Electron microscopy laboratories contrast thin sections on 3.05 mm grids with uranyl acetate and then lead citrate. By hand this is slow and uneven. Uranyl acetate is toxic, weakly radioactive and spoiled by light; lead citrate throws down carbonate where it meets air. These laboratories need a benchtop automatic stainer for TEM grids that takes a batch through both stains and the rinses unattended, keeps the two wastes apart, and can wash itself.

The maker is a small specialist in specimen preparation that sells through dealers, who unpack, install and repair the stainer with hand tools. It has a machine shop, assembly and electronics benches, and regular suppliers of sheet metal, castings, mouldings, rubber, printed parts, springs, glass, coatings and circuit boards.

| Need | Target or limit |
|---|---|
| Volume | 80 a year |
| Batch | 25 grids |
| Liquid round the grids | 4 mL at most |
| Liquid delivery | 36 mL/min |
| Stain temperature | 20 to 40 °C |
| Liquids | water; uranyl acetate, pH 4; lead citrate, pH 12; 3% nitric acid for washing |
| Laboratory's containers | GL45 bottles: 250 mL (70 × 140 mm), 1 L (101 × 232), 2 L (136 × 252); 200 mL lead citrate bag with Luer spout |
| Bench space with bottles, any lid open, mains cord apart | 900 × 400 mm, 450 high |
| Mass with empty bottles | 16 kg |
| Mains | 230 V, 40 W, IEC 60320 C14 |
| Careless hands | 100 N down on whatever holds a bottle up; 35 N tug on a line; 50 N on an open lid; 1 N m on a knob |
| Spill | hold 2 L, clear of live parts |

## Design

**Move the liquid, not the grids**

An arm could dip the grids into five baths: water, uranyl, water, lead, water. But it would lift them through air wet with lead citrate, which is where carbonate forms. So the grids stay in one closed chamber and the liquids come to them. Lead citrate comes in behind water and water pushes it out again, so in that bath air enters only after the last rinse.

The cavity is 33 mm across and 3.5 deep: π/4 × 33² × 3.5 = 3.0 mL. At 36 mL/min it fills in 5 s, plus the time for the tubes.

**Suck, so that the door is pulled shut**

With the pump ahead of the chamber, a blocked outlet could raise the 1.5 bar at which the relief valve opens. On the 35 mm sealing rim that is 0.15 × 962 = 144 N, pushing stain and door toward the user. I put the pump after the chamber. At 0.5 bar of suction the door is drawn in by 48 N, and a leak takes in air.

One pump serves all the liquids, through nine solenoid valves that close without power. Five are on the chamber's lower port: drain, water, cleaner, lead and uranyl. Two are on its upper port, air and fill, and two choose the waste bottle. Water enters beyond both stains, so it flushes past their seats. A pump for each liquid would need four pumps and still need valves for drain and waste.

**Where the bottles stand**

On the 138 mm deck, the 2 L waste bottle with its stopper and level probe would reach 138 + 252 + 22 + 32 = 444 mm, which leaves 6 under the limit for the probe's lead. Beside the 340 mm housing it makes 476 wide. So the large bottles stand behind, in a 740 × 354 tray under everything. Of the containers, only the 250 mL uranyl bottle and the lead bag sit on the deck.

The bottle's clamp and tap need a post. Screwed to the deck, it would pierce the sheet right above the power supply. Instead a 3 mm steel arm from the rear wall holds it 1 mm above the deck.

**Wet on the right, mains on the left**

An aluminium partition divides the housing. Valves and pump stand on a folded plate over a drip tray, which drains through the floor into the bench tray. That tray overflows 14 mm above the bench; the controller and the supply's plate start at 21. Its free area is 738 × 352 less the bottles, or 213,000 mm². Times 13 mm that is 2.8 L, and about 2.4 L after the housing's floor and the drip tray.

The chassis sides step inward behind the cover, so that liquid running down sheds outward. Foam closes the front seam, and a gutter leads spills past the mains inlet.

**Holding 25 grids**

A soft silicone plate in the door has 25 knife slits at 4.5 mm pitch. Bent by hand, the plate opens them; flat, it grips the grids by their rims, edge-on to the flow. Clips for each grid would trap stain. The chamber's raised rim presses 0.8 mm into the 4 mm plate, a 20% squeeze that also makes the seal.

That takes an estimated 120 N. The latch carries 120 × 32.5 / 70.5 = 55 N of it, and two ramps draw the door in within a quarter turn. A plunger switch reports only a locked latch.

The chamber is milled PPSU. A 6 W foil heater warms an aluminium spreader 1.5 mm behind the cavity. I estimate a steady loss of 2.2 W. Round the ports the spreader covers about 640 mm² of the cavity, so the wall takes 2.2 × 0.0015 / (0.3 × 0.00064) = 17 K. That puts the spreader at 57 °C for stain at 40, close to its limit of 60.

**The pump**

A diaphragm keeps sliding parts out of the stain. Between the 22 mm bore and the 12 mm cap its effective diameter is about 17 mm, so 1.6 mm of stroke moves 227 × 1.6 = 0.36 mL. At 100 rpm that is 36 mL/min. A peak of 2.5 bar gives 57 N; on the 0.8 mm throw that needs 0.045 N m, and the geared motor is rated at 0.3. A 688 ball bearing carries the rod. Diaphragm and flap valves are moulded EPDM, because their sealing beads can't be cut from sheet.

Each valve pulls 6 N against a spring of about 3 N. The manifolds are PTFE, which bears every liquid but creeps, so wave washers keep the valve screws tight.

**Processes for 80 a year**

No injection mould pays at this volume. The shell is 1.5 mm steel, laser-cut, folded and powder coated. The curved front, with its lips, bosses and pegs, is printed in nylon powder and painted. Door, hinge, manifolds and pump bodies are milled; latch stem and knob, plunger and stoppers are turned. The two basins are thermoformed.

Sheet thickness follows from the mass. Shell sheets 2 mm thick would add 0.3 m² × 0.5 × 7.85 = 1.2 kg, and steel instead of aluminium for partition and valve plate another 0.8. Together they would bring 14.5 kg to 16.5.

**Bought parts, tubes and wires**

Valves, gear motor, 75 W supply, tap, sensors and fittings are bought. PTFE tube, 3.2 × 1.6, runs in free loops to seven unions in one row on the rear wall, 25 mm apart so that a spanner can swing. Two spanners lie on the deck. The wet bay's wires leave it high up, through three grommets in the partition; the chamber's pass an eye on the front. The probe plugs have three and four poles, so they can't be swapped.

Running, the pump takes 7.2 W, three valves 7.8, the heater 6 and the 5 V side 2.5: 23.5 W, or about 28 W at the mains.

**Assembly and service**

Pump, valve plate, chamber with door, and front are built at the bench. Supply, partition and controller go into the chassis first, then drip tray, unions, valve plate and front. Feet and bench tray are screwed on from below; the tray hides the front's three lower screws, so it comes off before the front does. Tubes and wires follow, then cover and arm. The arm's four screws also clamp the cover, so the arm comes off before the cover does. That is the price of sharing its load between them.

**Check against the brief**

- Volume: not shown. No large tools are needed, but hours and cost at 80 a year are still to be worked out.
- Batch: met, 25 slits.
- Liquid round the grids: met, 3.0 mL.
- Delivery: 36 mL/min by calculation, without leakage at the flaps; to be tested. If it falls short, the motor needs a faster gear.
- Temperature: to be tested, including how evenly the grids warm. If the loss tops 2.6 W, 40 °C needs insulation. Nothing cools the stain, so 20 °C needs a room no warmer than that. In a warmer one the low end is missed, and only a Peltier cooler would cure it, at a cost in money, room and power: does the buyer need 20 °C there?
- Liquids: PTFE, PP, PPSU, silicone and the diaphragm's 316 steel cap bear them. The pump's EPDM sees the acid only in a short wash followed by water, but the EPDM O-ring at the cleaner valve's inlet always stands in it; both lives are to be tested.
- Wastes and wash: each stain leaves by its own valve to its own bottle, and acid, then water, washes both stains' seats. What traces remain is to be tested.
- Containers: met. Four 1 L bottles and the 2 L one fit the tray, the clamp holds the 250 mL one, and the 166 × 124 bag fits its 174 × 132 basin. Amber glass and foil shade the uranyl; its tube still needs a dark sleeve.
- Bench space: met. The tray is 354 wide; with the door open the length is 820; the highest tube loop is at about 395.
- Mass: 14.5 kg estimated; to be weighed.
- Mains: met, about 28 W of 40, through a C14 inlet.
- 100 N on the post: alone, the arm would reach 100 × 126.5 / 64.5 = 196 MPa at its upper screw holes, against 355. The thin rear wall is the weak spot: I estimate that it would see about 200 MPa locally, with no margin. So the post, when leaned on, comes to rest on the deck. The arm yields 1 mm for about 14 N; the deck, even taken as a loose strip 173 wide between its rear and front flanges, 1 mm for 22 N. At 3.4 mm the arm then holds 47 N and the deck 53, which leaves the wall about 95 MPa. Even all 100 N would give the deck only 100 × 125 × 159 / 284 / 65 = 108 MPa. To be tested.
- 35 N tug: met for the instrument's stability, missed for the rear bottles. At the tap's upper end, 361 mm above the feet's soles, it gives 35 × 0.361 = 12.6 N m; the instrument without its tray and rear bottles, about 8.5 kg, would resist with only 8.5 × 9.81 × 0.148 = 12.3. So its feet are screwed to the tray, whose edge lies 0.175 m out: 8.5 × 9.81 × 0.175 = 14.6 N m, before tray and bottles add their weight. The screws' heads lie in pressed dimples 2.5 mm deep, or the tray would stand on them and not on its floor. Each foot's rubber, squeezed round its screw, and sealant on the thread close the hole, so that the tray still holds a spill. The post bears a sideways pull with 28 MPa and the arm with about 67; a forward one gives the arm's tip 35 × 175 / 35 = 175 MPa, against 355. The tap's push-on joints and the wall are to be tested. The rear bottles stand loose: at the 2 L one's stopper the tug gives 35 × 0.274 = 9.6 N m, and full it resists with about 3 × 9.81 × 0.068 = 2.0. They need a rack, which isn't in the model yet.
- 50 N on the open door: met. Each hinge bracket screw carries 50 × 94 / 5 / 2 = 470 N, or 93 MPa, against about 205.
- 1 N m on the latch knob: met, 64 MPa in the stem, against about 120 in shear, and 27 in the knob, against about 60. The bought tap's stops are to be tested.
- Spill: 2.4 L by calculation; the seals of the tray's screw holes are to be tested.

One more limit: the motor's current shows a stalled pump but not a blocked line. The liquid sensor on the pump's outlet catches that when a step fills or drains the chamber, but not when lead citrate pushes out water, or water lead citrate: it sees liquid either way. Before release, a flow or suction sensor must be added for that.

The model below has no cooler: that waits for the buyer's answer, and so does the release.

design.py (build123d, millimetres) builds the pieces and their assembly, and ends with product, the parts list, where each made piece names the folder of its shop programs. Its other words: bodies: what moves as one, the first standing still; joins: how the copies of a body hold; joints: a tree, each at 0 in the pose drawn; stops: copies that meet at the end of a range; loops: pins that close a linkage; followers: pushed along until they touch; cables: drawn only; order: each copy with the way it comes from, and how far; show: about six seconds of the product at work; bends: pressed aside as the other moves; limbs: a latch, tab or flap that bends as part of its piece; yearly: how many are made in a year; spec: the ratings, loads, sizes and flows of such a product; drives: what moves each axis; tools: tool points with their payload. Part 1 of 4:

FILE: design.py
"""Benchtop automatic stainer for TEM grids. +x is its front, -y its left side, x = 0 its rear wall, z = 0 the bench."""
from functools import cache
from math import acos, asin, cos, degrees, radians, sin, sqrt, tan

from build123d import *


# ---------------------------------------------------------------- housing
HALF = 170  # half the housing's width
SHEET = 1.5  # chassis and cover
FLOOR_Z, BAND_Z, DECK_Z = 7, 75, 138  # underside, top of the dark band, deck
FLOOR = FLOOR_Z + SHEET
REAR_X = 2 * SHEET  # inner face of the rear wall
REAR_TOP = 134.5
LAP_Z, LAP_SLOPE, LAP_ANGLE, LAP_TOP = 72, 8, 30, 88  # the chassis' sides are joggled up behind the cover's, and shed a spill outward
LAP_HALF, LAP_PLAY = HALF - LAP_SLOPE * sin(radians(LAP_ANGLE)) - SHEET, 1  # the lap's inner face, and the room that bezel and rear wall leave it
EDGE_R = 10  # the cover's long edges
LEAN = 13  # front panel and seam
SEAM_X, SEAM_GAP = 284.5, 0.4  # between cover and bezel, on the deck
FACE_X = 366.5  # front panel, at the underside
PANEL_HALF = 159
CHEEK = ((312, DECK_Z), (347, 72), (364.5, FLOOR_Z))  # the curve of the bezel's cheeks
PANEL_R, COVE_R = 4, 5  # the panel's edges, and the cove that blends its sides into the cheeks
BEZEL_WALL, LIP, LIP_GAP, RIB_T = 3, 10, 0.7, 6
PEGS_Y, PEG_Z, PEG_D = (-100, 100), 127, 5
FLANGE_HALF, REAR_FLANGE_Z = 158, 98  # the cover's front and rear flanges
GASKET, GASKET_Z, GASKET_GROOVE = 4, 132.5, 2.3  # square foam cord, squeezed by a third, keeps spills out of the seam
CORNER_TAPE, RELIEF_PAD = (8, 1), (8, 8, 3)  # foam under the deck's four bend reliefs, squeezed by a third
GUTTER_Y, GUTTER_Z, GUTTER_L, GUTTER_LIP, GUTTER_RISE, GUTTER_FALL = -160, 95, 142, 11, 20, 2  # leads a spill past mains inlet, vents and sockets
COVER_SCREWS = [(20, 116), (140, 116)]  # y, z
FOOT_D, FOOT_RECESS, FOOT_WEB = 22, 15, 3.5
FOOT_X, FOOT_Y = (44, 297), 138
FEET = [(x, y) for x in FOOT_X for y in (-FOOT_Y, FOOT_Y)]
BEZEL_SCREWS, BEZEL_DRAIN = [(300, y) for y in (-120, 0, 120)], (335, 86)
TRAY_L, TRAY_W, TRAY_H, TRAY_T = 740, 354, 14, 1
DIMPLE_R, DIMPLE_H = 4.2, FLOOR_Z - FOOT_WEB - TRAY_T  # under each foot the bench tray rises over the head of the foot's screw
DISH_AT, DISH_L, DISH_W, DISH_RIM, DISH_DEEP = (134, 72), 196, 154, 11, 12
DISH_LAND, DISH_TAPE = 8, 1  # the rim is bonded to the deck all round, by foam tape so wide and thick
FORMED_SHEET, FORMED = 2, 1.7  # thermoformed sheet, and the dish's wall after forming
SPANNER_L, SPANNER_T, SPANNER_JAW, SPANNER_OFFSET = 88, 2, 13.2, 15
SPANNERS = [(44, -136, -7, 0), (223, -149, 176, 180)]  # x, y, heading, turned over

# ---------------------------------------------------------------- bays, all
PLATE = 2  # aluminium sheet inside
WALL_Y, WALL_FLANGE, WALL_TOP = -14, 18, 135  # wet face of the partition
WALL_SCREW_Y, WALL_SCREWS_X, WALL_REAR_Z = -25, (40, 150, 260), 80
LUG_X, LUG_Z, LUG_W, LUG_H = 275, 96, 12, 12  # the bezel's lug on the partition, screwed from the left over the lap
GROMMETS_X, GROMMET_Z, GROMMET_HOLE = (125, 177, 232), 106, 20
DECK_X0, DECK_X1, DECK_Y0, DECK_Y1, DECK_SKIRT = 34, 278, -2, 158, 11.5  # valve plate
PILLAR_D, PILLAR_H, PILLARS = 7.1, 16, [(x, y) for x in (FOOT_X[0], 264) for y in (62, FOOT_Y)]  # M4 standoffs; one is also the nut of a foot
VALVE_Z = FLOOR_Z + PILLAR_H + PLATE
FOOT_NUTS = [at for at in FEET if at not in PILLARS]
DRIP_AT, DRIP_L, DRIP_W, DRIP_RIM, DRIP_DEEP, DRIP_T = (148.5, 78), 286, 179, 5, 9, 1.8  # the whole wet bay, unions included
HUMP_R, HUMP_HOLE, HUMP_SLOPE = 7, 8, 35  # the tray rises to its rim's height round each pillar
SUMP_AT, SUMP_R, SUMP_DEEP, SUMP_HOLE, SUMP_OPENING = (130, 78), 12, 4, 8, 28  # reaches through the floor, and drains into the bench tray
FLOOR_DRAINS = [(x, -5) for x in (14, 100, 190, 280)] + [(14, y) for y in (50, 100, 150)] + [(x, -156) for x in (20, 108, 230)]  # for what runs down the walls
FLOOR_DRAIN_D = 6
DAM_L = 298.5  # foam cord along the partition's foot, from the rear wall to the bezel
SUPPLY_AT, SUPPLY_L, SUPPLY_W, SUPPLY_H, SUPPLY_HOLES = (108, -112), 99, 97, 30, (-27.5, 27.5)
SUPPLY_PLATE_L, SUPPLY_POSTS = 120, [(x, y) for x in (-55, 55) for y in (-40, 40)]
INLET_Y, INLET_Z, INLET_W, INLET_H, INLET_SCREWS = -135, 46, 28, 48, (-19, 19)  # IEC 60320 C14
REAR_EARTHS, COVER_EARTH = [(-155, 84), (-125, 84)], (-150, 120)  # studs: y, z on the rear wall, and on the cover's rear flange
VENTS = [(y, z) for y in range(-104, -39, 9) for z in (28, 75)]
PROBES = {"uranyl waste": 4, "lead waste": 3}  # poles of each probe's M8 plug, so that neither fits the other's socket
JACKS_Y, JACK_Z = [-98 + 28 * k for k in range(len(PROBES))], 51
UNION_Y, UNION_PITCH, UNION_Z = 4, 25, 80  # one row, so that a spanner swings on each from above
UNIONS = {name: (UNION_Y + UNION_PITCH * k, UNION_Z)  # the stain bottle breathes from the wet bay through "vent"
          for k, name in enumerate(("vent", "water", "cleaner", "uranyl", "lead", "uranyl waste", "lead waste"))}
BOARD_T, STANDOFF = 1.6, 14  # controller and supply plate stand 7 above the bench tray's rim
BOARD_AT, BOARD_L, BOARD_W = (230, -94), 116, 124
BOARD_HOLES = [(x, y) for x in (-53, 53) for y in (-57, 57)]
# The chamber fills from below, through "fill" at its top, and empties downward through "drain" while "air" lets air in at its top.
INLETS = ["drain", "water", "cleaner", "lead", "uranyl"]  # along the gallery to the lower port, so that water flushes past the stains
OUTLETS = ["air", "fill"]  # on the upper port
WASTES = ["uranyl waste", "lead waste"]
VALVES = WASTES + OUTLETS + INLETS
SOCKETS = {**{name: (-45 + 10 * k, 54, 0) for k, name in enumerate(VALVES)}, "pump": (51, 45, 90),
           "heater": (51, 34, 90), "thermistor": (51, 23, 90), "stain sensor": (51, 12, 90), "stop": (51, -42, 90), "supply": (-51, -30, 90),
           **{f"{name} probe": (-51, 5 + 11 * k, 90) for k, name in enumerate(PROBES)}}  # x, y, turn on the controller
DOOR_SOCKET_AT, FLOW_SOCKET_AT = (51, -29, 90), (-51, 28, 90)
RIBBON_AT = (49, -8, 90)
XH_PITCH = 2.5  # JST XH

# ---------------------------------------------------------------- liquid path, all
TUBE_D, TUBE_HOLE, BORE = 3.2, 3.3, 2
PORT_THREAD, PORT_DEEP, FITTING_H = 7, 8.5, 9  # flat-bottomed M6 ports
VALVE_PITCH, VALVE_LIFT, VALVE_BASE, VALVE_PORT = 26, 0.8, 11, 6.5
VALVE_SCREWS = [(8.5, -11.7), (-8.5, 11.7)]
VALVE_KEY, VALVE_KEY_D, VALVE_KEY_H, VALVE_KEY_HOLE = (8.5, 11.7), 2.5, 2, 2.7  # a peg under each valve: it fits one way only
DOWEL_L, DOWEL_DEEP, DOWEL_SEAT, DOWEL_EYE = 8, 5, 2.9, 3.2  # two pins locate each manifold on the valve plate
MANIFOLD_END, MANIFOLD_BACK, MANIFOLD_SIDE, MANIFOLD_H = 18, 16, 20, 20
SEAL_SEAT_D, SEAL_SEAT_DEEP = 5.2, 0.8  # for O-rings 3 x 1
CROSS_BORE, RISER_BORE, OVERRUN = 1.8, 1.7, 1.2  # holes that end in another, and how far that one runs past them
ZIGZAG = VALVE_PITCH / sqrt(2)  # two holes at 45 degrees join each seat to the next
INLET_AT, INLET_END, OUTLET_AT, OUTLET_END, WASTE_AT, WASTE_END = (206, 22), 1, (73, 22), 1, (87, 136), -1
LIQUID_SENSOR_AT, LIQUID_SENSOR_L, LIQUID_SENSOR_W, LIQUID_SENSOR_H = (147, WASTE_AT[1]), 18, 12, 15  # on the tube from the pump to the waste valves
LIQUID_SENSOR_SCREWS, LIQUID_SENSOR_FOOT = [(-5, 11), (5, 11)], 3

# ---------------------------------------------------------------- pump, about its crank axis, all
PUMP_AT = (226, 112)
THROW, ROD_L, ROD_T, SHANK_T, BIG_END, SMALL_END = 0.8, 22, 6, 4, 21, 9
WRIST_Z = sqrt(ROD_L**2 - THROW**2)
CASE_X0, CASE_X1, CASE_HALF, CASE_Z0, CASE_Z1, CASE_WALL = -24, 20, 20, -18, 40, 4
CRANK_ROOM_HALF, CRANK_ROOM_Z1, CRANK_ROOM_R = 14, 27, 5.5
MOTOR_PCD, MOTOR_PILOT, SHAFT_D, SHAFT_L = 26, 16, 6, 14  # 32 mm planetary gearhead
MOTOR_SCREWS = [(MOTOR_PCD / 2 * cos(radians(a)), MOTOR_PCD / 2 * sin(radians(a))) for a in (45, 135, 225, 315)]
HUB_D, HUB_X0, HUB_X1, SET_SCREW_X, KEY_HOLE = 14, -19, -4, -14.5, 6
HUB_BORE_DEEP = CASE_X0 + SHAFT_L - HUB_X0  # the shaft's end is the eccentric's stop
BEARING_BORE, BEARING_D, BEARING_W, BEARING_X = 8, 16, 5, -2  # 688 bearing
CRANK_PIN_D, CRANK_SHOULDER_D = BEARING_BORE + 0.005, 10  # k5
CRANK_END, CRANK_THREAD, ROD_LIP_D, ROD_SEAT_D = BEARING_X + BEARING_W - 0.1, 6, 14.4, BEARING_D - 0.06
PLUNGER_D, PLUNGER_Z0, FORK_Z1, FORK_W, BUSH_D, BUSH_L = 11.95, 18, 27, SHANK_T + 1, 14, 10  # the rod floats 0.5 each way in the fork
WRIST_D, WRIST_L, WRIST_SEAT, WRIST_EYE = 3.98, 10, 4, 4.03  # a shoulder screw, 4 h8, slides through cheek and rod
PUMP_BORE, RELIEF_DEEP, PUMP_RIM_DEEP, PUMP_ROOM_D, PUMP_ROOM_DEEP = 22, 3, 2.1, 16, 4.1  # 0.63 mL at mid stroke
RUBBER, SQUEEZED = 1, 0.9  # the webs of diaphragm and flap sheet, free and in their recesses
BEAD_H, BEAD_TAPER, GROOVE_DEEP = 1.2, 12, 0.8  # their beads seal: 2.2 +-0.15 high in 1.7 +-0.1, squeezed by 12 to 32%
RIM_BEAD_D, RIM_BEAD_W, RIM_GROOVE_W, HUB_BEAD_D, HUB_GROOVE_D = 27, 1.6, 2.5, 6.7, 9
FLAP_BEAD, BEAD_W, GROOVE_W = (16.8, 24.8, 2.4), 1.2, 2  # the middle line of the flap sheet's bead
HEAD, HEAD_R, SEAT_T, HEAD_T = 40, 3, 10, 14
HEAD_PINS, HEAD_PIN_D, HEAD_PIN_L, HEAD_PIN_DEEP, HEAD_PIN_SEAT, HEAD_PIN_EYE = [(17, -4), (-7, 17)], 2.5, 20, 7, 2.48, 2.6  # the stack fits one way only
HEAD_SCREWS = [(x, y) for x in (-13.5, 13.5) for y in (-13.5, 13.5)]
FLAP_Y, FLAP_ROOM, FLAP_ROOM_DEEP, FLAP_ROOT, FLAP_OPEN = 6, (11, 7.5), 1.5, -5, 10  # the inlet flap at -y, the outlet flap at +y
SEAT_HOLES, SIDE_INLET_X, LONG_BORE = [(3, -FLAP_Y), (0, FLAP_Y)], 6, 2.3
CAP_D, CAP_T, CAP_COLLAR_D, CAP_STEM, CAP_THREAD_L, CAP_SLOT = 12, 2, 5, 8.7, 5.9, (1.5, 0.8)
COLLAR_H = SQUEEZED + GROOVE_DEEP
PLUNGER_RELIEF = (3.6, 1.8)  # a counterbore under the collar's seat takes the 1.1 of stem that has no thread
PLUNGER_THREAD = GROOVE_DEEP + 8
HEAD_Z = CASE_Z1 + SEAT_T
CASE_SCREWS = [(x, y) for x in (-16, 10) for y in (-17, 17)]
MOUNT_H, MOUNTS = 8, [(x, y) for x in (-50, 20) for y in (-27, 27)]

# ---------------------------------------------------------------- front panel: u across, v up the slope, from the underside
DISPLAY_AT, WINDOW_L, WINDOW_W, WINDOW_T = (-75, 110), 78, 22, 2
DISPLAY_HOLES = [(u, v) for u in (-37.5, 37.5) for v in (-15.5, 15.5)]  # 16 x 2 module
KEY_D, KEY_TRAVEL = 9, 0.3
DARK_KEYS = [(-30, 33 + 17 * k) for k in range(3)]
PALE_KEYS = [(-30 - 15 * k, 83) for k in range(5)]
KEYS = DARK_KEYS + PALE_KEYS
DISPLAY_DEEP, KEYBOARD_DEEP = 11, 10  # behind the panel's face
WIRE_EYE, WIRE_EYE_D = (10, 62, -23), 12  # carries the chamber's leads, and passes their plugs
KEYBOARD_AT, KEYBOARD_L, KEYBOARD_W = (-58, 57), 86, 66
KEYBOARD_HOLES = [(x, y) for x in (-38, 38) for y in (-28, 16)]
KEYBOARD_RIBBON, KEYBOARD_SOCKET = (12, -22, 0), (24, 10, 0)
LAMP_AT, LAMP_D = (-79, 59), 3
STOP_AT, STOP_D, STOP_TRAVEL = (-118, 50), 26, 2

# ---------------------------------------------------------------- chamber, about the middle of its cavity
CHAMBER_AT = (86, 75)
BASE_L, BASE_Y0, BASE_Y1, BASE_T, BASE_R = 100, -48, 52, 4, 4
BASE_WINDOW = (53, 44, 4.5)
BASE_SCREWS = [(x, y) for x in (-45, 45) for y in (-42, 46)]
CHAMBER_L, CHAMBER_W, CHAMBER_T, CHAMBER_R = 76, 48, 7.5, 4
CAVITY_D, CAVITY_Z, RIM_D, RIM_Z = 33, 4.5, 35, 8.8  # 3 mL under the grid plate
CHAMBER_PORTS, BOSS_D, BOSS_H = [(0, -15), (0, 15)], 12, 7
STAIN_SENSOR_AT, SENSOR_PORT, SENSOR_BOSS_D = (-6.75, 0), 4, 8  # an M4 port, whose sensor stands in the liquid between two rows of grids
CHAMBER_SCREWS, COUNTERBORE = [(x, y) for x in (-31, 31) for y in (-17, 17)], (6.2, 3.3)
SPREADER_L, SPREADER_W, SPREADER_T, SPREADER_SCREWS, INSERT_HOLE = 52, 16, 2, [(22.5, 0), (-22.5, 0)], (4, 5)
PAD_D, PAD_H, PAD_R, PAD_PLAY = 36, CAVITY_Z - 1.5, 3, 0.3  # the spreader's pad, in heat paste, lies 1.5 behind the whole cavity
HEATER_X, HEATER_L, HEATER_W = 8, 20, 15
HEATER_T, LUG_T = 0.3, 0.6
DOOR_W, DOOR_Y1, DOOR_Z, DOOR_T, DOOR_R, NOSE_R = 84, 49, 9, 7, 4, 3
HINGE_Y, HINGE_Z, TONGUE_W, NOTCH_Y = -32.5, DOOR_Z + DOOR_T / 2, 64, -23
PIN_DEEP = 22  # the hinge pins are driven on inward to free the door
TONGUE_GAP = TONGUE_W + 0.3
HINGE_BACK, HINGE_EAR, HINGE_STOP, DOOR_OPEN = 9, 4.5, 3.9, 95  # from the axis
HINGE_SCREWS = [(-37, -36.5), (37, -36.5)]
GRID_PLATE_D, GRID_PLATE_T, GRID_PLATE_SUNK, GRID_PLATE_GRIP = 44, 4, 3, 0.6
BACKING_T, BACKING_INSET = 0.3, 0.8  # spring steel, which keeps the grid plate flat
GRID_SEAT_DEEP = GRID_PLATE_SUNK + BACKING_T
TAB_W, TAB_END, TAB_SLOT_W, TAB_SLOT_END = 10, 28, 10.6, 36  # the tab keeps the grids edge-on to the flow, and pulls the plate out
SLIT_L, SLIT_W, SLIT_DEEP = 3, 0.02, 0.8  # knife slits for the rim of a 3.05 mm TEM grid, as wide as a grid holds them open
SLITS = [(4.5 * i, 4.5 * j) for i in range(-2, 3) for j in range(-2, 3)]
LATCH_Y, KEEPER_L, KEEPER_W, KEEPER_ROOM, KEEPER_HOLE = 38, 36, 22, 5, 9
KEEPER_T, DOOR_OVER = DOOR_Z - 0.4, 0.28  # the door can be pushed so many degrees past shut, so the seal alone loads the latch
KEEPER_SLOT, KEEPER_STOP, KEEPER_REACH, KEEPER_SCREWS = 4, 1.6, 9.3, [(-13.5, 0), (13.5, 0)]
LATCH_OPEN = 93  # locked, each end of the cross pin lies 3.5 behind the web; it is free from 87 degrees to this stop
RAMP_FROM, RAMP_TURN, RAMP_RISE = 90, 70, 1.2  # two helical ramps, smeared with PTFE grease, draw the cross pin in from the slot to the flat web
RAMP_R, RAMP_W = 6.5, 5  # their middle radius and width
STEM_BORE, STEM_D, STEM_NOSE_D, STEM_Z0, STEM_Z1, CROSS_PIN_Z = 5, 4.95, 7, 0.6, 24, KEEPER_ROOM - 1.5
KNOB_Z, KNOB_D, KNOB_H, KNOB_NECK_D, KNOB_NECK_H, KNOB_BORE, KNOB_PIN = DOOR_Z + DOOR_T + 0.05, 16, 13.5, 10, 5.5, 8.5, 3.2
KNOB_PIN_D, KNOB_RECESS = 2, (8.6, 1.1)  # the recess squeezes an O-ring 5 x 1.5, which keeps the knob where it is set
DOOR_SENSOR_AT, DOOR_SENSOR_D, DOOR_SENSOR_PITCH = (6.5, LATCH_Y - 0.4), 5, 0.5  # a plunger switch behind the end of the locked cross pin
DOOR_SENSOR_Z, DOOR_SENSOR_L, DOOR_SENSOR_RELIEF = 1.5, 22, (6, 2)  # its body stands 0.5 off that pin, in a relief of the keeper
BALL_D, BALL_STROKE, BALL_PRESSED = 3, 1.2, 0.7  # its plunger trips at 0.3, and has stroke left for the door's 0.34 past shut

# ---------------------------------------------------------------- arm, post, tap, bottles
ARM_Y, ARM_T, ARM_W, ARM_TIP_W, ARM_Z0, ARM_Z1, ARM_RISE, ARM_TIP_Z = -98, 3, 52, 28, 101, 195, 4, 171
ARM_SCREWS = [(ARM_Y + y, z) for y in (-19, 19) for z in (107, 124)]
POST_X, POST_L, POST_W, POST_Z0, POST_Z1 = 125, 16, 10, DECK_Z + 1, 320  # leaned on, the post comes to rest on the deck
POST_SCREWS_Z, POST_THREAD, HOLDER_SCREWS_Z, HOLDER_THREAD = (177, 187), 10, (306, 314), 7
JAW_Z, JAW_H, JAW_T, JAW_BEND_R, JAW_FROM, JAW_TO, JAW_FLARE, JAW_SCREWS = 200.5, 20, 0.8, 3.5, 14, 115, 30, (-5, 5)
JAW_PRELOAD = 5  # degrees at the root: each leaf presses with about 8 N
STAIN_X, STAIN_D, STAIN_H, FOIL = 177, 70, 140, 0.3
TAP_X, TAP_Z, TAP_TILT = 146, 331, 55
HOLDER_SCREW, HOLDER_HALF, HOLDER_FACE, HOLDER_BACK, HOLDER_TONGUE = -19.5, 7, -10, -29, 4  # along and across the tap
TAP_FOOT_W, LEDGE_H = 8, 3  # a ledge beside the tap's foot takes the handle's torque
CAP_OUTER, CAP_H, CLOSED_CAP_H, CAP_TOP, CAP_HOLE, NECK_D, NECK_BORE = 54, 28, 23, 3, 34, 45, 30  # GL45
STOPPER_D, STOPPER_FLANGE, STOPPER_FLANGE_T, STOPPER_PLUG, STOPPER_PLUG_H = 33.5, 41, 3, 29.5, 6
STOPPER_H, STAIN_STOPPER_H, STOPPER_PORT, STOPPER_VENT = 22, 10, 8.5, (0, 9)
WASTE_PORT, WASTE_VENT, SPOUT_L = (-3, 10), (-6, -7), 8  # a waste tube ends so far under its stopper, in air, and can't siphon
PROBE_X, PROBE_D, PROBE_L, PROBE_HEAD_D, PROBE_HEAD_H = 7, 12, 100, 18, 32
PROBE_THREAD, PROBE_PITCH, PROBE_TAPPED = 14, 1.5, 12
STAIN_HOLES = [(-4, 0), (8, 5)]  # dip tube, vent
LITRE_D, LITRE_H, TALL_D, TALL_H = 101, 232, 136, 252
BOTTLES = {"water": (-112, -119), "cleaner": (-130, 22), "uranyl waste": (-305, -29), "lead waste": (-256, 100)}
STOCK_AT, STOPPER_TURN = (-138, 124), 230
TIE_AT, TIE_WAY, TIE_D, TIE_L = (68, -127, 305), (0.87, -0.36, 0.34), 5.5, 5  # a marker sleeve on the rinse tube

PITCH = {3: 0.5, 4: 0.7, 6: 1, 8: 1.25}
CLEAR = {3: 3.4, 4: 4.5, 8: 8.4}
WIDE = {3: 3.8, 4: 5.2}  # where folded or printed pieces meet
CLINCH_HOLE = {3: 4.2, 4: 5.4}
SHORT_THREAD, THREAD = 5, 7.5  # blind M3 threads
PIN_D, PIN_SEAT, PIN_EYE = 3, 2.98, 3.05  # a dowel pin, the seat that grips it and the eye that turns on it
LEAD_IN = 0.3  # chamfer at the mouth of each fit

BASE = (Align.CENTER, Align.CENTER, Align.MIN)
HANG = (Align.CENTER, Align.CENTER, Align.MAX)
CUT = Mode.SUBTRACT
DOWN, REAR, FRONT, LEFT, RIGHT = Rot(180, 0, 0), Rot(0, -90, 0), Rot(0, 90, 0), Rot(90, 0, 0), Rot(-90, 0, 0)  # where +z points

PANEL = Plane((FACE_X, 0, FLOOR_Z), x_dir=(0, 1, 0), z_dir=(cos(radians(LEAN)), 0, sin(radians(LEAN)))).location
CHAMBER = PANEL * Pos(*CHAMBER_AT)
KEYBOARD = PANEL * Pos(*KEYBOARD_AT, -KEYBOARD_DEEP) * Rot(0, 180, 0)
DISPLAY = PANEL * Pos(*DISPLAY_AT, -DISPLAY_DEEP)
DISPLAY_BOSSES = [DISPLAY * Pos(u, v) * DOWN for u, v in DISPLAY_HOLES]
KEYBOARD_BOSSES = [KEYBOARD * Pos(x, y) for x, y in KEYBOARD_HOLES]
BOARD = Pos(*BOARD_AT, FLOOR_Z + STANDOFF)
PUMP = Pos(*PUMP_AT, VALVE_Z + MOUNT_H + PLATE - CASE_Z0)
TAP = Pos(TAP_X, ARM_Y, TAP_Z) * Rot(0, TAP_TILT, 0)
INLET_MANIFOLD = Pos(*INLET_AT, VALVE_Z)
OUTLET_MANIFOLD = Pos(*OUTLET_AT, VALVE_Z)
WASTE_MANIFOLD = Pos(*WASTE_AT, VALVE_Z) * Rot(0, 0, 180)
LIQUID_SENSOR = Pos(*LIQUID_SENSOR_AT, VALVE_Z)


def stations(count):
    return [VALVE_PITCH * (k - (count - 1) / 2) for k in range(count)]


def manifold_half(count):
    return stations(count)[-1] + MANIFOLD_END


def dowels(count):
    """Unlike, so that a manifold can't be turned round."""
    return [(manifold_half(count) - 6, 12), (6 - manifold_half(count), -8)]


STATION = {**{name: WASTE_MANIFOLD * Pos(x, 0, MANIFOLD_H) for name, x in zip(WASTES, stations(len(WASTES))[::-1])},
           **{name: OUTLET_MANIFOLD * Pos(x, 0, MANIFOLD_H) for name, x in zip(OUTLETS, stations(len(OUTLETS)))},
           **{name: INLET_MANIFOLD * Pos(x, 0, MANIFOLD_H) for name, x in zip(INLETS, stations(len(INLETS)))}}
DOWELS = [place * Pos(x, y) for place, names in ((WASTE_MANIFOLD, WASTES), (OUTLET_MANIFOLD, OUTLETS), (INLET_MANIFOLD, INLETS)) for x, y in dowels(len(names))]


# ================================================================ sketches and features that several pieces share
def outline(points, radii=()):
    """A closed polygon; radii rounds its corners, in order."""
    with BuildSketch() as sketch:
        area = sum(a[0] * b[1] - a[1] * b[0] for a, b in zip(points, [*points[1:], points[0]]))
        Polygon(*(points if area > 0 else points[::-1]), align=None)
        for point, radius in zip(points, radii):
            if radius:
                fillet(sketch.vertices().sort_by_distance((*point, 0))[0], radius)
    return sketch.sketch


def strip(line, thickness, radius):
    """Section of a bent strip that lies to the left of line, with that inside radius."""
    line = [Vector(*p) for p in line]
    ways = [(b - a).normalized() for a, b in zip(line, line[1:])]
    inner, near, far = [], [], []
    for point, before, after in zip(line, [ways[0], *ways], [*ways, ways[-1]]):
        side = Vector(0, 0, 1).cross(before + after) * (thickness / (1 + before.dot(after)))
        inner.append(point + side)
        turn = before.cross(after).Z
        near.append(0 if abs(turn) < 1e-9 else radius + thickness * (turn > 0))
        far.append(0 if abs(turn) < 1e-9 else radius + thickness * (turn < 0))
    return outline([(p.X, p.Y) for p in line + inner[::-1]], near + far[::-1])


def half_section(points, radii=()):
    """(radius, height) corners of a round piece, ready to revolve about Z."""
    return Plane.XZ * outline(points, radii)


@cache
def drilled(d, deep):
    """A blind hole with the drill's point."""
    return revolve_alone([(0, 0), (d / 2, 0), (d / 2, -deep), (0, -deep - 0.3 * d)])


@cache
def tapped(d, thread):
    """A blind thread, drilled three pitches deeper."""
    core, deep = (d - PITCH[d]) / 2, thread + 3 * PITCH[d]
    return revolve_alone([(0, 0), (d / 2, 0), (d / 2, -thread), (core, -thread), (core, -deep), (0, -deep - 0.6 * core)])


@cache
def port(d=6):
    """Flat-bottomed port for a nut and ferrule; M6 takes 3.2 tube."""
    core = (d - PITCH[d]) / 2
    return revolve_alone([(0, 0), (d / 2, 0), (d / 2, -PORT_THREAD), (core, -PORT_THREAD), (core, -PORT_DEEP), (0, -PORT_DEEP)])


@cache
def lead_in(d):
    return revolve_alone([(0, 0), (d / 2 + LEAD_IN, 0), (d / 2 - 0.2, -LEAD_IN - 0.2), (0, -LEAD_IN - 0.2)])


def revolve_alone(points):
    return Solid.revolve(half_section(points).face(), 360, Axis.Z)


def hexagon(across, height, z=0):
    with BuildSketch(Plane.XY.offset(z)) as sketch:
        RegularPolygon(across / 2, 6, major_radius=False)
    return Solid.extrude(sketch.sketch.face(), (0, 0, height))


def seam_x(z):
    """The seam between the sheet metal and the bezel."""
    return SEAM_X + (DECK_Z - EDGE_R - min(max(z, FLOOR_Z + 2 * SHEET), DECK_Z - EDGE_R)) * tan(radians(LEAN))


def seam_band(start, end):
    """Side view of all that lies from start to end ahead of the seam."""
    levels = (0, FLOOR_Z + 2 * SHEET, DECK_Z - EDGE_R, DECK_Z + 5)
    return Plane.XZ * outline([(seam_x(z) + start, z) for z in levels] + [(seam_x(z) + end, z) for z in levels[::-1]])


# ================================================================ housing
def make_bench_tray():
    x, y, inset = TRAY_L / 2, TRAY_W / 2, 2 * TRAY_T + 0.5
    with BuildPart() as tray:
        extrude(Plane.XZ * strip([(-x, TRAY_H), (-x, 0), (x, 0), (x, TRAY_H)], TRAY_T, TRAY_T), y - inset, both=True)
        extrude(Plane.YZ * strip([(-y, TRAY_H), (-y, 0), (y, 0), (y, TRAY_H)], TRAY_T, TRAY_T), x - inset, both=True)
        with Locations((0, 0, inset + 1)):  # the rims reach into the corners, whose welds are left out
            with GridLocations(0, TRAY_W - TRAY_T, 1, 2):
                Box(TRAY_L, TRAY_T, TRAY_H - inset - 1, align=BASE)
            with GridLocations(TRAY_L - TRAY_T, 0, 2, 1):
                Box(TRAY_T, TRAY_W - 2 * TRAY_T - 0.8, TRAY_H - inset - 1, align=BASE)
        with Locations(*FEET):  # dimples, with sides at 45 degrees
            Cone(DIMPLE_R + DIMPLE_H + sqrt(2) * TRAY_T, DIMPLE_R + (sqrt(2) - 1) * TRAY_T, DIMPLE_H + TRAY_T, align=BASE)
            Cone(DIMPLE_R + DIMPLE_H, DIMPLE_R, DIMPLE_H, align=BASE, mode=CUT)
            Cylinder(CLEAR[4] / 2, TRAY_H, align=BASE, mode=CUT)
    return tray.part


def make_chassis():
    bend, lap, edge, notch = 2 * SHEET, LAP_HALF + SHEET, HALF - SHEET - 0.5, LAP_HALF - LAP_PLAY
    side = [(HALF, FLOOR_Z), (HALF, LAP_Z), (lap, LAP_Z + LAP_SLOPE * cos(radians(LAP_ANGLE))), (lap, LAP_TOP)]
    rear = [(edge, FLOOR_Z + 8), (edge, LAP_Z - LAP_PLAY), (notch, LAP_Z - LAP_PLAY), (notch, LAP_TOP + LAP_PLAY), (edge, LAP_TOP + LAP_PLAY), (edge, REAR_TOP)]
    with BuildPart() as chassis:
        extrude(Plane.YZ * strip([(-y, z) for y, z in side[::-1]] + side, SHEET, SHEET), FACE_X, dir=(1, 0, 0))
        extrude(seam_band(-SEAM_GAP, 100), HALF + 1, both=True, mode=CUT)
        Box(2 * (REAR_X + 3), 2 * (HALF - bend), 2 * (FLOOR + 1), mode=CUT)
        extrude(Plane.XZ * strip([(SHEET, FLOOR_Z + 12), (SHEET, FLOOR_Z), (12, FLOOR_Z)], SHEET, SHEET), notch, both=True)
        extrude(Plane.YZ.offset(SHEET) * outline(rear + [(-y, z) for y, z in rear[::-1]], (0, 0, 1, 1, 0, 8, 8, 0, 1, 1)), SHEET)
        with BuildSketch(Plane.XY.offset(FLOOR_Z)):
            with Locations(*FOOT_NUTS, *[(x, WALL_SCREW_Y) for x in WALL_SCREWS_X]):
                Circle(CLINCH_HOLE[4] / 2)
            with Locations(*PILLARS):
                Circle(PILLAR_D / 2)
            with Locations(SUMP_AT):
                Circle(SUMP_OPENING / 2)
            with Locations(*FLOOR_DRAINS):
                Circle(FLOOR_DRAIN_D / 2)
            with Locations(*BEZEL_SCREWS):
                Circle(WIDE[4] / 2)
            with Locations(BOARD_AT), Locations(*BOARD_HOLES):
                Circle(CLINCH_HOLE[3] / 2)
            with Locations(SUPPLY_AT), Locations(*SUPPLY_POSTS):
                Circle(CLINCH_HOLE[3] / 2)
        extrude(amount=SHEET, mode=CUT)
        with BuildSketch(Plane.YZ.offset(SHEET)):  # rear wall
            with Locations(*ARM_SCREWS, *COVER_SCREWS):
                Circle(CLINCH_HOLE[4] / 2)
            with Locations((WALL_SCREW_Y, WALL_REAR_Z)):
                Circle(WIDE[4] / 2)
            with Locations(*REAR_EARTHS):
                Circle(2)
            with Locations((COVER_EARTH[0] + 6, REAR_TOP)):  # notch for the cover's earth stud
                RectangleRounded(28, 2 * (REAR_TOP - COVER_EARTH[1] + 12), 4)
            with Locations(*UNIONS.values(), *[(y, JACK_Z) for y in JACKS_Y]):
                Circle(CLEAR[8] / 2)
            with Locations((INLET_Y, INLET_Z)):
                RectangleRounded(INLET_W, INLET_H, 2)
                with Locations(*[(y, 0) for y in INLET_SCREWS]):
                    Circle(CLINCH_HOLE[3] / 2)
            with Locations(*VENTS):
                SlotOverall(24, 4, rotation=90)
        extrude(amount=SHEET, mode=CUT)
    return chassis.part


def deck_opening():
    with BuildSketch() as opening:
        RectangleRounded(DISH_L - 2 * DISH_LAND, DISH_W - 2 * DISH_LAND, 15)
    return opening.sketch


def make_cover():
    front, relief = SEAM_X - SEAM_GAP, 2 * SHEET + 1.5
    with BuildPart() as cover:
        extrude(Plane.YZ * strip([(HALF, BAND_Z), (HALF, DECK_Z), (-HALF, DECK_Z), (-HALF, BAND_Z)], SHEET, EDGE_R - SHEET), FACE_X, dir=(1, 0, 0))
        extrude(seam_band(-SEAM_GAP, 100), HALF + 1, both=True, mode=CUT)
        with Locations((0, 0, DECK_Z), (front, 0, DECK_Z)):
            Box(2 * relief, 2 * (FLANGE_HALF + SHEET), 10, mode=CUT)
        extrude(Plane.XZ * strip([(10, DECK_Z), (0, DECK_Z), (0, REAR_FLANGE_Z)], SHEET, SHEET), FLANGE_HALF, both=True)
        extrude(Plane.XZ * strip([(front, PEG_Z - 7), (front, DECK_Z), (front - 10, DECK_Z)], SHEET, SHEET), FLANGE_HALF, both=True)
        lip = (-GUTTER_LIP * cos(radians(GUTTER_RISE)), GUTTER_LIP * sin(radians(GUTTER_RISE)))
        extrude(Pos(0, GUTTER_Y, GUTTER_Z) * Rot(-GUTTER_FALL, 0, 0) * (Plane.XZ * strip([(0, 12), (0, 0), lip], SHEET, SHEET)),
                GUTTER_L, dir=(0, cos(radians(GUTTER_FALL)), -sin(radians(GUTTER_FALL))))
        with BuildSketch(Plane.XY.offset(DECK_Z)), Locations(DISH_AT):
            add(deck_opening())
        extrude(amount=-SHEET, mode=CUT)
        with BuildSketch(Plane.YZ):
            with Locations(*ARM_SCREWS, *COVER_SCREWS):
                Circle(WIDE[4] / 2)
            with Locations(COVER_EARTH):
                Circle(2)
        extrude(amount=SHEET, mode=CUT)
        with BuildSketch(Plane.YZ.offset(front)), Locations(*[(y, PEG_Z) for y in PEGS_Y]):
            SlotOverall(PEG_D + 2, PEG_D + 1)
        extrude(amount=-SHEET, mode=CUT)
    return cover.part


def cove(crest):
    """The blend between the right cheek and the panel, along the cheek's crest. It fades where the panel stands out less."""
    sections = []
    for percent in [*range(6, 84, 6), *range(84, 100, 2)]:
        at = crest @ (percent / 100)
        plane = Plane(at + (0, HALF - EDGE_R, 0), x_dir=(0, 1, 0), z_dir=-(crest % (percent / 100)))
        face, deck = Plane(PANEL).offset(-PANEL_R), Plane.XY.offset(DECK_Z - PANEL_R)
        proud = min(COVE_R - 1, *[(limit.origin - at).dot(limit.z_dir) / plane.y_dir.dot(limit.z_dir) for limit in (face, deck)])
        cheek, edge = Vector(0, -EDGE_R), Vector(PANEL_HALF - PANEL_R - HALF + EDGE_R, proud)  # the middles of the two rounds
        a, b, apart = EDGE_R + COVE_R, PANEL_R + COVE_R, edge - cheek
        middle = cheek + apart.normalized().rotate(Axis.Z, -degrees(acos((a**2 + apart.length**2 - b**2) / (2 * a * apart.length)))) * a
        ways = [(p - middle).normalized() for p in (cheek, edge)]
        rim = [middle + w * (COVE_R + 0.1) for w in (ways[0], (ways[0] + ways[1]).normalized(), ways[1])]
        sections.append(plane * Wire([Edge.make_three_point_arc(*rim), *Wire.make_polygon([rim[2], edge, cheek, rim[0]], close=False).edges()]))
    return Solid.make_loft(sections)


def bezel_body(inset):
    """The flat panel between its two curved cheeks, inset from the outside."""
    top, bottom, back, slope = DECK_Z - inset, FLOOR_Z + inset, SEAM_X - 20 - inset, tan(radians(LEAN))
    curve = [(CHEEK[0][0] - inset * 0.6, top), (CHEEK[1][0] - inset * 1.1, CHEEK[1][1]), (CHEEK[2][0] - inset * 1.2, bottom)]
    with BuildPart() as cheeks:
        with BuildSketch(Plane.XZ) as side:
            with BuildLine():
                Polyline(curve[2], (back, bottom), (back, top), curve[0])
                ThreePointArc(*curve)
            make_face()
            fillet(side.vertices().sort_by_distance((*curve[0], 0))[0], 16 - inset)
        extrude(amount=HALF - inset, both=True)
        rims = [e for e in cheeks.edges() if abs(abs(e.center().Y) - HALF + inset) < 0.01 and e.center().X > back + 1]
        fillet([e for e in rims if e.center().Z > bottom + 1], EDGE_R - inset)
    face = FACE_X - inset / cos(radians(LEAN))
    with BuildPart() as panel:
        corners = [(back, bottom + 1), (face - (inset + 1) * slope, bottom + 1), (face - (top - FLOOR_Z) * slope, top), (back, top)]
        extrude(Plane.XZ * outline(corners, (0, 5 - inset, 5 - inset)), PANEL_HALF - inset, both=True)
        fillet([e for e in panel.edges() if abs(abs(e.center().Y) - PANEL_HALF + inset) < 0.01 and e.center().X > back + 1], PANEL_R - inset)
    if inset:
        return cheeks.part + panel.part
    blend = cove(Wire(side.sketch.edges().filter_by(GeomType.CIRCLE).sort_by(Axis.Z)))
    return cheeks.part + panel.part + blend + blend.mirror(Plane.XZ)


def make_bezel():
    lip_half, lip_top, lip_r = HALF - SHEET - LIP_GAP, DECK_Z - SHEET - LIP_GAP, EDGE_R - SHEET - LIP_GAP
    with BuildPart() as lip:  # slides into chassis and cover
        extrude(Plane.YZ * outline([(-lip_half, FLOOR), (lip_half, FLOOR), (lip_half, lip_top), (-lip_half, lip_top)], (2.5, 2.5, lip_r, lip_r)), FACE_X)
        side, low, high = lip_half - BEZEL_WALL, FLOOR + BEZEL_WALL, lip_top - BEZEL_WALL
        extrude(Plane.YZ * outline([(-side, low), (side, low), (side, high), (-side, high)], (1, 1, 5, 5)), FACE_X, mode=CUT)
        step, levels = LAP_HALF - LAP_PLAY, (LAP_Z - LAP_PLAY, LAP_TOP + LAP_PLAY)  # it steps in behind the chassis' laps
        with Locations((0, 0, sum(levels) / 2)), GridLocations(0, lip_half + step - BEZEL_WALL, 1, 2):
            Box(2 * FACE_X, lip_half - step + BEZEL_WALL, levels[1] - levels[0] + 2 * BEZEL_WALL)
        recess = outline([(seam_x(z), z) for z in levels] + [(0, z) for z in levels[::-1]])
        for hand in (1, -1):
            extrude(Plane.XZ.offset(-hand * step) * recess, HALF - step, dir=(0, hand, 0), mode=CUT)
        extrude(seam_band(-LIP, 4), HALF, both=True, mode=Mode.INTERSECT)
        with Locations((SEAM_X, 0, DECK_Z)):
            Box(40, 2 * FLANGE_HALF + 1, 20, mode=CUT)
    with BuildPart() as bezel:
        add(bezel_body(0))
        add(bezel_body(BEZEL_WALL), mode=CUT)
        extrude(seam_band(-100, 0), HALF + 1, both=True, mode=CUT)
        add(lip.part)
        with Locations((SEAM_X + RIB_T / 2, 0, DECK_Z - 1)):  # rib with the cover's pegs and the gasket's groove
            Box(RIB_T, 2 * FLANGE_HALF + 8, DECK_Z - PEG_Z + 4, align=HANG)
        with Locations(*[Pos(SEAM_X, y, PEG_Z) * REAR for y in PEGS_Y]):
            add(revolve_alone([(0, 0), (PEG_D / 2, 0), (PEG_D / 2, 4.5), (PEG_D / 2 - 1, 7), (0, 7)]))
        tip, low, high = LUG_X - LUG_H / 2, LUG_Z - LUG_H / 2, LUG_Z + LUG_H / 2  # lug for the partition
        lug = outline([(tip, low), (SEAM_X + 12, low), (SEAM_X + 12, DECK_Z - 1), (SEAM_X, DECK_Z - 1), (SEAM_X, high), (tip, high)], (4, 8, 0, 0, 3, 4))
        extrude(Plane.XZ.offset(PLATE - WALL_Y) * lug, LUG_W, dir=(0, -1, 0))
        with Locations(Pos(LUG_X, WALL_Y - PLATE, LUG_Z) * LEFT):
            Cylinder(WIDE[4] / 2, LUG_W, align=BASE, mode=CUT)
        with Locations((SEAM_X, 0, GASKET_Z)):
            Box(2 * GASKET_GROOVE, 2 * FLANGE_HALF, GASKET + 0.4, mode=CUT)
        with Locations(*[(x, y, FLOOR) for x, y in BEZEL_SCREWS]):  # pads on the floor
            with Locations((3.5, 0)):
                Box(19, 14, 10, align=BASE)
            Cylinder(2.5, 8, align=BASE, mode=CUT)
        with Locations((*BEZEL_DRAIN, FLOOR_Z)):  # lets a leak behind the chamber run out into the tray
            Cylinder(3, 2 * BEZEL_WALL, align=BASE, mode=CUT)
        with Locations(PANEL * Pos(*WIRE_EYE[:2], 1 - BEZEL_WALL)):
            Box(4, WIRE_EYE_D + 6, WIRE_EYE_D / 2 + 1 - WIRE_EYE[2], align=HANG)
        with Locations(PANEL * Pos(*WIRE_EYE) * FRONT):
            Cylinder(WIRE_EYE_D / 2, 4, mode=CUT)
        with Locations(CHAMBER * Pos(0, (BASE_Y0 + BASE_Y1) / 2, -1)):  # ledge behind the chamber plate
            Box(BASE_L + 6, BASE_Y1 - BASE_Y0 + 6, BASE_T + 2, align=HANG)
            Box(BASE_L - 18, BASE_Y1 - BASE_Y0 - 13, 20, mode=CUT)
        with BuildSketch(Plane(CHAMBER)), Locations((0, (BASE_Y0 + BASE_Y1) / 2)):
            RectangleRounded(BASE_L + 0.8, BASE_Y1 - BASE_Y0 + 0.8, BASE_R)
        extrude(amount=BASE_T, both=True, mode=CUT)
        with Locations(*[CHAMBER * Pos(x, y) for x, y in BASE_SCREWS]):
            Cylinder(WIDE[3] / 2, BASE_T + 3, align=HANG, mode=CUT)
        with BuildSketch(Plane(PANEL)):
            with Locations(*KEYS):
                Circle(KEY_D / 2 + 0.5)
            with Locations(LAMP_AT):
                Circle(LAMP_D / 2 + 0.4)
            with Locations(STOP_AT):
                Circle(11.2)  # 22 mm panel switch
            with Locations(DISPLAY_AT):
                RectangleRounded(WINDOW_L - 8, WINDOW_W - 6, 1)
        extrude(amount=BEZEL_WALL + 1, both=True, mode=CUT)
        with BuildSketch(Plane(PANEL)), Locations(DISPLAY_AT):
            RectangleRounded(WINDOW_L + 0.8, WINDOW_W + 0.8, 2)
        extrude(amount=WINDOW_T, both=True, mode=CUT)
        for bosses, deep, insert in ((DISPLAY_BOSSES, DISPLAY_DEEP, 3.5), (KEYBOARD_BOSSES, KEYBOARD_DEEP, 4)):
            with Locations(*bosses):
                Cylinder(insert, deep - BEZEL_WALL + 0.5, align=HANG)
                Cylinder(insert / 2, 6, align=HANG, mode=CUT)
    return bezel.part


def make_display_window():
    with BuildPart() as window:
        with BuildSketch():
            RectangleRounded(WINDOW_L, WINDOW_W, 2)
        extrude(amount=WINDOW_T)
    return window.part


def basin(length, width, deep, inset=0.0):
    """The hollow of a formed tray under z = 0, with sloping sides and a round foot; inset below 0 gives its outside."""
    slope = 15
    grow = -inset / cos(radians(slope))
    with BuildPart() as hollow:
        with BuildSketch():
            RectangleRounded(length + 2 * grow, width + 2 * grow, 13 + grow)
        extrude(amount=-(deep - inset), taper=slope)
        fillet(hollow.edges().group_by(Axis.Z)[0], 4 - inset)
    return hollow.part


def dish_basin(inset=0.0):
    return basin(DISH_L - 2 * DISH_RIM, DISH_W - 2 * DISH_RIM, DISH_DEEP, inset)


def make_bag_dish():
    """Thermoformed; z = 0 is the upper face of its rim."""
    with BuildPart() as dish:
        Box(DISH_L, DISH_W, FORMED, align=HANG)
        add(dish_basin(-FORMED))
        add(dish_basin(), mode=CUT)
    return dish.part


def make_dish_tape():
    """One frame of closed-cell foam tape, adhesive on both faces: it holds the dish and seals the deck's opening."""
    with BuildPart() as tape:
        with BuildSketch():
            Rectangle(DISH_L, DISH_W)
            add(deck_opening(), mode=CUT)
        extrude(amount=DISH_TAPE)
    return tape.part


HUMPS, SUMP = [(x - DRIP_AT[0], y - DRIP_AT[1]) for x, y in PILLARS], (SUMP_AT[0] - DRIP_AT[0], SUMP_AT[1] - DRIP_AT[1])


def drip_basin(inset=0.0):
    """The drip tray's hollow, with its humps and its sump; inset as for basin."""
    slope, shift = tan(radians(HUMP_SLOPE)), -inset * tan(radians(45 - HUMP_SLOPE / 2))
    top, foot = HUMP_R - shift, HUMP_R - shift + DRIP_DEEP * slope
    mouth, floor = SUMP_R + shift, SUMP_R + shift - SUMP_DEEP * slope
    hump = half_section([(0, 0), (top, 0), (foot, -DRIP_DEEP), (foot + 3, -DRIP_DEEP), (foot + 3, -DRIP_DEEP - 1), (0, -DRIP_DEEP - 1)], (0, 3.7 + inset, 2 - inset))
    sump = half_section([(0, 1), (mouth + 3, 1), (mouth + 3, 0), (mouth, 0), (floor, -SUMP_DEEP), (0, -SUMP_DEEP)], (0, 0, 0, 3.7 + inset, 2 - inset))
    with BuildPart() as hollow:
        add(basin(DRIP_L - 2 * DRIP_RIM, DRIP_W - 2 * DRIP_RIM, DRIP_DEEP, inset))
        with Locations(*[(x, y, inset) for x, y in HUMPS]):
            add(Solid.revolve(hump.face(), 360, Axis.Z), mode=CUT)
        with Locations((*SUMP, inset - DRIP_DEEP)):
            add(Solid.revolve(sump.face(), 360, Axis.Z))
    return hollow.part


def make_drip_tray():
    with BuildPart() as tray:
        Box(DRIP_L, DRIP_W, DRIP_T, align=HANG)
        add(drip_basin(-DRIP_T))
        add(drip_basin(), mode=CUT)
        with Locations(*HUMPS):
            Hole(HUMP_HOLE / 2)
        with Locations(SUMP):
            Hole(SUMP_HOLE / 2)
    return tray.part


def make_partition():
    inner, tip, back = 2 * PLATE + 1, WALL_Y - WALL_FLANGE, WALL_Y - PLATE
    x0, x1, step = REAR_X + inner, SEAM_X, PEG_Z - 11  # the step clears the cover's front flange
    web = [(x0, FLOOR + inner), (x1, FLOOR + inner), (x1, step), (x1 - 17, step), (x1 - 17, WALL_TOP), (x0, WALL_TOP)]
    with BuildPart() as wall:
        extrude(Plane.XZ.offset(-back) * outline(web, (0, 0, 0, 3, 3, 3)), PLATE, dir=(0, 1, 0))
        extrude(Plane.YZ.offset(x0 + 4) * strip([(tip, FLOOR), (WALL_Y, FLOOR), (WALL_Y, FLOOR + 10)], PLATE, PLATE), x1 - x0 - 8)
        extrude(Plane.XY.offset(WALL_REAR_Z) * strip([(x0 + 5, WALL_Y), (REAR_X, WALL_Y), (REAR_X, tip)], PLATE, PLATE), 12, both=True)
        with Locations(*[(x, WALL_SCREW_Y, FLOOR) for x in WALL_SCREWS_X]):
            Cylinder(WIDE[4] / 2, PLATE, align=BASE, mode=CUT)
        with Locations(Pos(REAR_X, WALL_SCREW_Y, WALL_REAR_Z) * FRONT, Pos(LUG_X, WALL_Y, LUG_Z) * LEFT):
            Cylinder(CLINCH_HOLE[4] / 2, PLATE, align=BASE, mode=CUT)
        with Locations(*[Pos(x, WALL_Y, GROMMET_Z) * LEFT for x in GROMMETS_X]):
            Cylinder(GROMMET_HOLE / 2, PLATE, align=BASE, mode=CUT)
    return wall.part

def make_supply_plate():  # carries the power supply on standoffs, above all that the bench tray can hold
    with BuildPart() as plate:
        with BuildSketch():
            RectangleRounded(SUPPLY_PLATE_L, SUPPLY_W, 3)
            with Locations(*SUPPLY_POSTS, *[(x, 0) for x in SUPPLY_HOLES]):
                Circle(CLEAR[3] / 2, mode=CUT)
        extrude(amount=PLATE)
    return plate.part


PLATE_NUTS = [(place * Pos(x, y)).position for place, screws in (*[(station, VALVE_SCREWS) for station in STATION.values()], (PUMP, MOUNTS), (LIQUID_SENSOR, LIQUID_SENSOR_SCREWS))
              for x, y in screws]


def make_valve_plate():  # stands on four pillars, and its skirts hang inside the drip tray
    low = VALVE_Z - DECK_SKIRT
    section = [(DECK_Y1, low), (DECK_Y1, VALVE_Z), (DECK_Y0, VALVE_Z), (DECK_Y0, low)]
    with BuildPart() as plate:
        extrude(Plane.YZ.offset(DECK_X0) * strip(section, PLATE, PLATE), DECK_X1 - DECK_X0, dir=(1, 0, 0))
        with BuildSketch():
            with Locations(*PILLARS):
                Circle(WIDE[4] / 2)
            with Locations(*[(p.X, p.Y) for p in PLATE_NUTS]):
                Circle(CLINCH_HOLE[3] / 2)
            with Locations(*[(p.position.X, p.position.Y) for p in DOWELS]):
                Circle(DOWEL_EYE / 2)
            with Locations(((DECK_X0 + DECK_X1) / 2, PILLARS[0][1])), GridLocations(50, 0, 4, 1):  # drains
                SlotOverall(30, 6)
        extrude(amount=VALVE_Z, mode=CUT)
    return plate.part


def make_spanner():
    """For the unions and their lock nuts, 13 across."""
    with BuildPart() as spanner:
        with BuildSketch() as shape:
            Circle(14)
            with Locations((SPANNER_L / 2 - 4, 0)):
                SlotOverall(SPANNER_L + 4, 15)
            fillet([v for v in shape.vertices() if 5 < v.X < 15], 14)
            with Locations(Rot(0, 0, SPANNER_OFFSET) * Pos(-11, 0)):  # offset: turned over, it needs only 30 degrees of swing
                RectangleRounded(36, SPANNER_JAW, 5, mode=CUT)
            fillet([v for v in shape.vertices() if v.X < -9], 1)
            with Locations((14, 0), (SPANNER_L - 10, 0)):
                Circle(2, mode=CUT)
        extrude(amount=SPANNER_T)
    return spanner.part


# ================================================================ arm, post, clamp, stoppers
ARM_TIP_X = POST_X - POST_L / 2


def make_arm():
    tip_top = ARM_Z1 + (ARM_TIP_X + ARM_T) * tan(radians(ARM_RISE))
    plan = [(-10, ARM_W / 2), (12, ARM_W / 2), (ARM_TIP_X - 14, ARM_TIP_W / 2), (POST_X, ARM_TIP_W / 2)]
    with BuildPart() as arm:
        extrude(Plane.XZ * strip([(ARM_TIP_X, ARM_TIP_Z), (ARM_TIP_X, tip_top), (-ARM_T, ARM_Z1), (-ARM_T, ARM_Z0)], ARM_T, 4), ARM_W / 2, both=True)
        extrude(outline(plan + [(x, -y) for x, y in plan[::-1]]), 2 * ARM_Z1, mode=Mode.INTERSECT)
        with Locations(*[Pos(0, y - ARM_Y, z) * REAR for y, z in ARM_SCREWS], *[Pos(ARM_TIP_X, 0, z) * REAR for z in POST_SCREWS_Z]):
            Cylinder(CLEAR[4] / 2, ARM_T, align=BASE, mode=CUT)
    return arm.part


def make_post():
    with BuildPart() as post:
        with Locations((0, 0, POST_Z0)):
            Box(POST_L, POST_W, POST_Z1 - POST_Z0, align=BASE)
        with Locations(*[Pos(-POST_L / 2, 0, z) * REAR for z in POST_SCREWS_Z]):
            add(tapped(4, POST_THREAD), mode=CUT)
        with Locations(*[Pos(0, POST_W / 2, z) * RIGHT for z in HOLDER_SCREWS_Z]):
            add(tapped(3, HOLDER_THREAD), mode=CUT)
        with Locations(*[Pos(0, 0, JAW_Z + z) * LEFT for z in JAW_SCREWS]):
            Cylinder(CLEAR[3] / 2, POST_W, mode=CUT)
    return post.part


JAW_R = STAIN_D / 2 + FOIL - 0.2  # a little closer than the wrapped bottle


def make_clamp_jaw():
    """One leaf of the bottle clamp, about the bottle's axis: a flat foot on the post, an arc and a flared tip."""
    middle, bend = JAW_R + JAW_T / 2, JAW_BEND_R + JAW_T / 2
    start, way = Vector(-middle, 0).rotate(Axis.Z, JAW_FROM), Vector(0, -1).rotate(Axis.Z, JAW_FROM)
    foot_y = -(POST_W + JAW_T) / 2
    corner = start + way * ((foot_y - start.Y) / way.Y)
    with BuildPart() as jaw:
        with BuildSketch():
            with BuildLine():
                FilletPolyline((ARM_TIP_X + 1 - STAIN_X, foot_y), corner, start, radius=bend)
                hoop = JernArc(start, way, middle, JAW_TO - JAW_FROM)
                flat = Line(hoop @ 1, hoop @ 1 + (hoop % 1))
                flare = JernArc(flat @ 1, flat % 1, bend, -JAW_FLARE)
                Line(flare @ 1, flare @ 1 + (flare % 1) * 2.5)
            trace(line_width=JAW_T)
        extrude(amount=JAW_H / 2, both=True)
        with Locations(*[Pos(POST_X - STAIN_X, foot_y, z) * LEFT for z in JAW_SCREWS]):
            Cylinder(CLEAR[3] / 2, 2 * JAW_T, mode=CUT)
    return jaw.part


LEDGE_Y = TAP_FOOT_W / 2 + 0.1


def make_tap_holder():
    """Sits on the post's top, with a tongue down its far side. Origin: the middle of that top."""
    own = Pos(-POST_X, -ARM_Y, -POST_Z1) * TAP
    along, across = (HOLDER_SCREW - HOLDER_HALF, HOLDER_SCREW + HOLDER_HALF), (HOLDER_BACK, HOLDER_FACE + LEDGE_H)
    a, b, c = ((own * Pos(x, 0, z)).position for x, z in ((along[0], across[0]), (along[0], across[1]), (along[1], across[1])))
    heel, low = a.X + a.Z / tan(radians(TAP_TILT)), HOLDER_SCREWS_Z[0] - 5 - POST_Z1
    with BuildPart() as holder:
        side = outline([(a.X, a.Z), (b.X, b.Z), (c.X, c.Z), (c.X, low), (heel, low), (heel, 0)], (2, 1, 1, 2, 2, 4))
        extrude(Plane.XZ.offset(POST_W / 2) * side, POST_W + HOLDER_TONGUE, dir=(0, 1, 0))
        Box(3 * POST_L, POST_W, -2 * low, align=HANG, mode=CUT)
        with Locations(own * Pos(HOLDER_SCREW, LEDGE_Y, HOLDER_FACE)):  # the tap's seat
            Box(4 * HOLDER_HALF, 2 * POST_W, 2 * LEDGE_H, align=(Align.CENTER, Align.MAX, Align.MIN), mode=CUT)
        with Locations(own * Pos(HOLDER_SCREW, 0, HOLDER_FACE)):
            Cylinder(CLEAR[3] / 2, HOLDER_FACE - HOLDER_BACK, align=HANG, mode=CUT)
        with Locations(*[Pos(0, 0, z - POST_Z1) * LEFT for z in HOLDER_SCREWS_Z]):
            Cylinder(CLEAR[3] / 2, 3 * POST_W, mode=CUT)
    return holder.part


def stopper_profile(height):
    """(radius, height) from the bottle's lip: plug in the neck, flange under the cap, boss through the cap's opening."""
    plug, flange, boss = STOPPER_PLUG / 2, STOPPER_FLANGE / 2, STOPPER_D / 2
    return [(0, -STOPPER_PLUG_H), (plug - 1, -STOPPER_PLUG_H), (plug, 1 - STOPPER_PLUG_H), (plug, 0), (flange, 0), (flange, STOPPER_FLANGE_T),
            (boss, STOPPER_FLANGE_T), (boss, height - 1), (boss - 1, height), (0, height)]


def make_bottle_stopper():
    with BuildPart() as stopper:
        revolve(half_section(stopper_profile(STOPPER_H)), Axis.Z)
        with Locations((STOPPER_PORT, 0, STOPPER_H)):
            add(port(), mode=CUT)
            Hole(TUBE_HOLE / 2)
        with Locations((*STOPPER_VENT, STOPPER_H)):
            Hole(TUBE_HOLE / 2)
    return stopper.part


def make_waste_stopper():
    with BuildPart() as stopper:
        revolve(half_section(stopper_profile(STOPPER_H)), Axis.Z)
        with Locations((*WASTE_PORT, STOPPER_H)):
            add(port(), mode=CUT)
            Hole(TUBE_HOLE / 2)
        with Locations((PROBE_X, 0, STOPPER_H)):
            CounterBoreHole((PROBE_THREAD - PROBE_PITCH) / 2, PROBE_THREAD / 2, PROBE_TAPPED)  # M14 x 1.5
        with Locations((*WASTE_VENT, STOPPER_H)):
            Hole(TUBE_HOLE / 2)
    return stopper.part


def make_stain_stopper():
    with BuildPart() as stopper:
        revolve(half_section(stopper_profile(STAIN_STOPPER_H)), Axis.Z)
        with Locations(*[(x, y, STAIN_STOPPER_H) for x, y in STAIN_HOLES]):
            Hole(TUBE_HOLE / 2)
    return stopper.part


# ================================================================ chamber, door, latch
def make_chamber_plate():
    with BuildPart() as plate:
        with BuildSketch():
            with Locations((0, (BASE_Y0 + BASE_Y1) / 2)):
                RectangleRounded(BASE_L, BASE_Y1 - BASE_Y0, BASE_R)
            RectangleRounded(*BASE_WINDOW, mode=CUT)
        extrude(amount=-BASE_T)
        with Locations(*BASE_SCREWS, *CHAMBER_SCREWS):
            Hole(3 / 2)  # M3
        with Locations(*HINGE_SCREWS, *[(x, LATCH_Y) for x, _ in KEEPER_SCREWS]):
            Hole(CLEAR[3] / 2)
        with Locations(DOOR_SENSOR_AT):
            Hole(DOOR_SENSOR_D / 2)  # M5 x 0.5
    return plate.part


def pad_outline(grow=0):
    """The heat spreader's pad: a disc that goes round the chamber's three bosses."""
    with BuildSketch() as pad:
        Circle(PAD_D / 2 + grow)
        with Locations(*CHAMBER_PORTS):
            Circle(BOSS_D / 2 + PAD_PLAY - grow, mode=CUT)
        fillet([v for v in pad.vertices() if abs(v.Y) > CHAMBER_PORTS[1][1] + 0.1], PAD_R + grow)
        with Locations(STAIN_SENSOR_AT):
            Circle(SENSOR_BOSS_D / 2 + PAD_PLAY - grow, mode=CUT)
    return pad.sketch
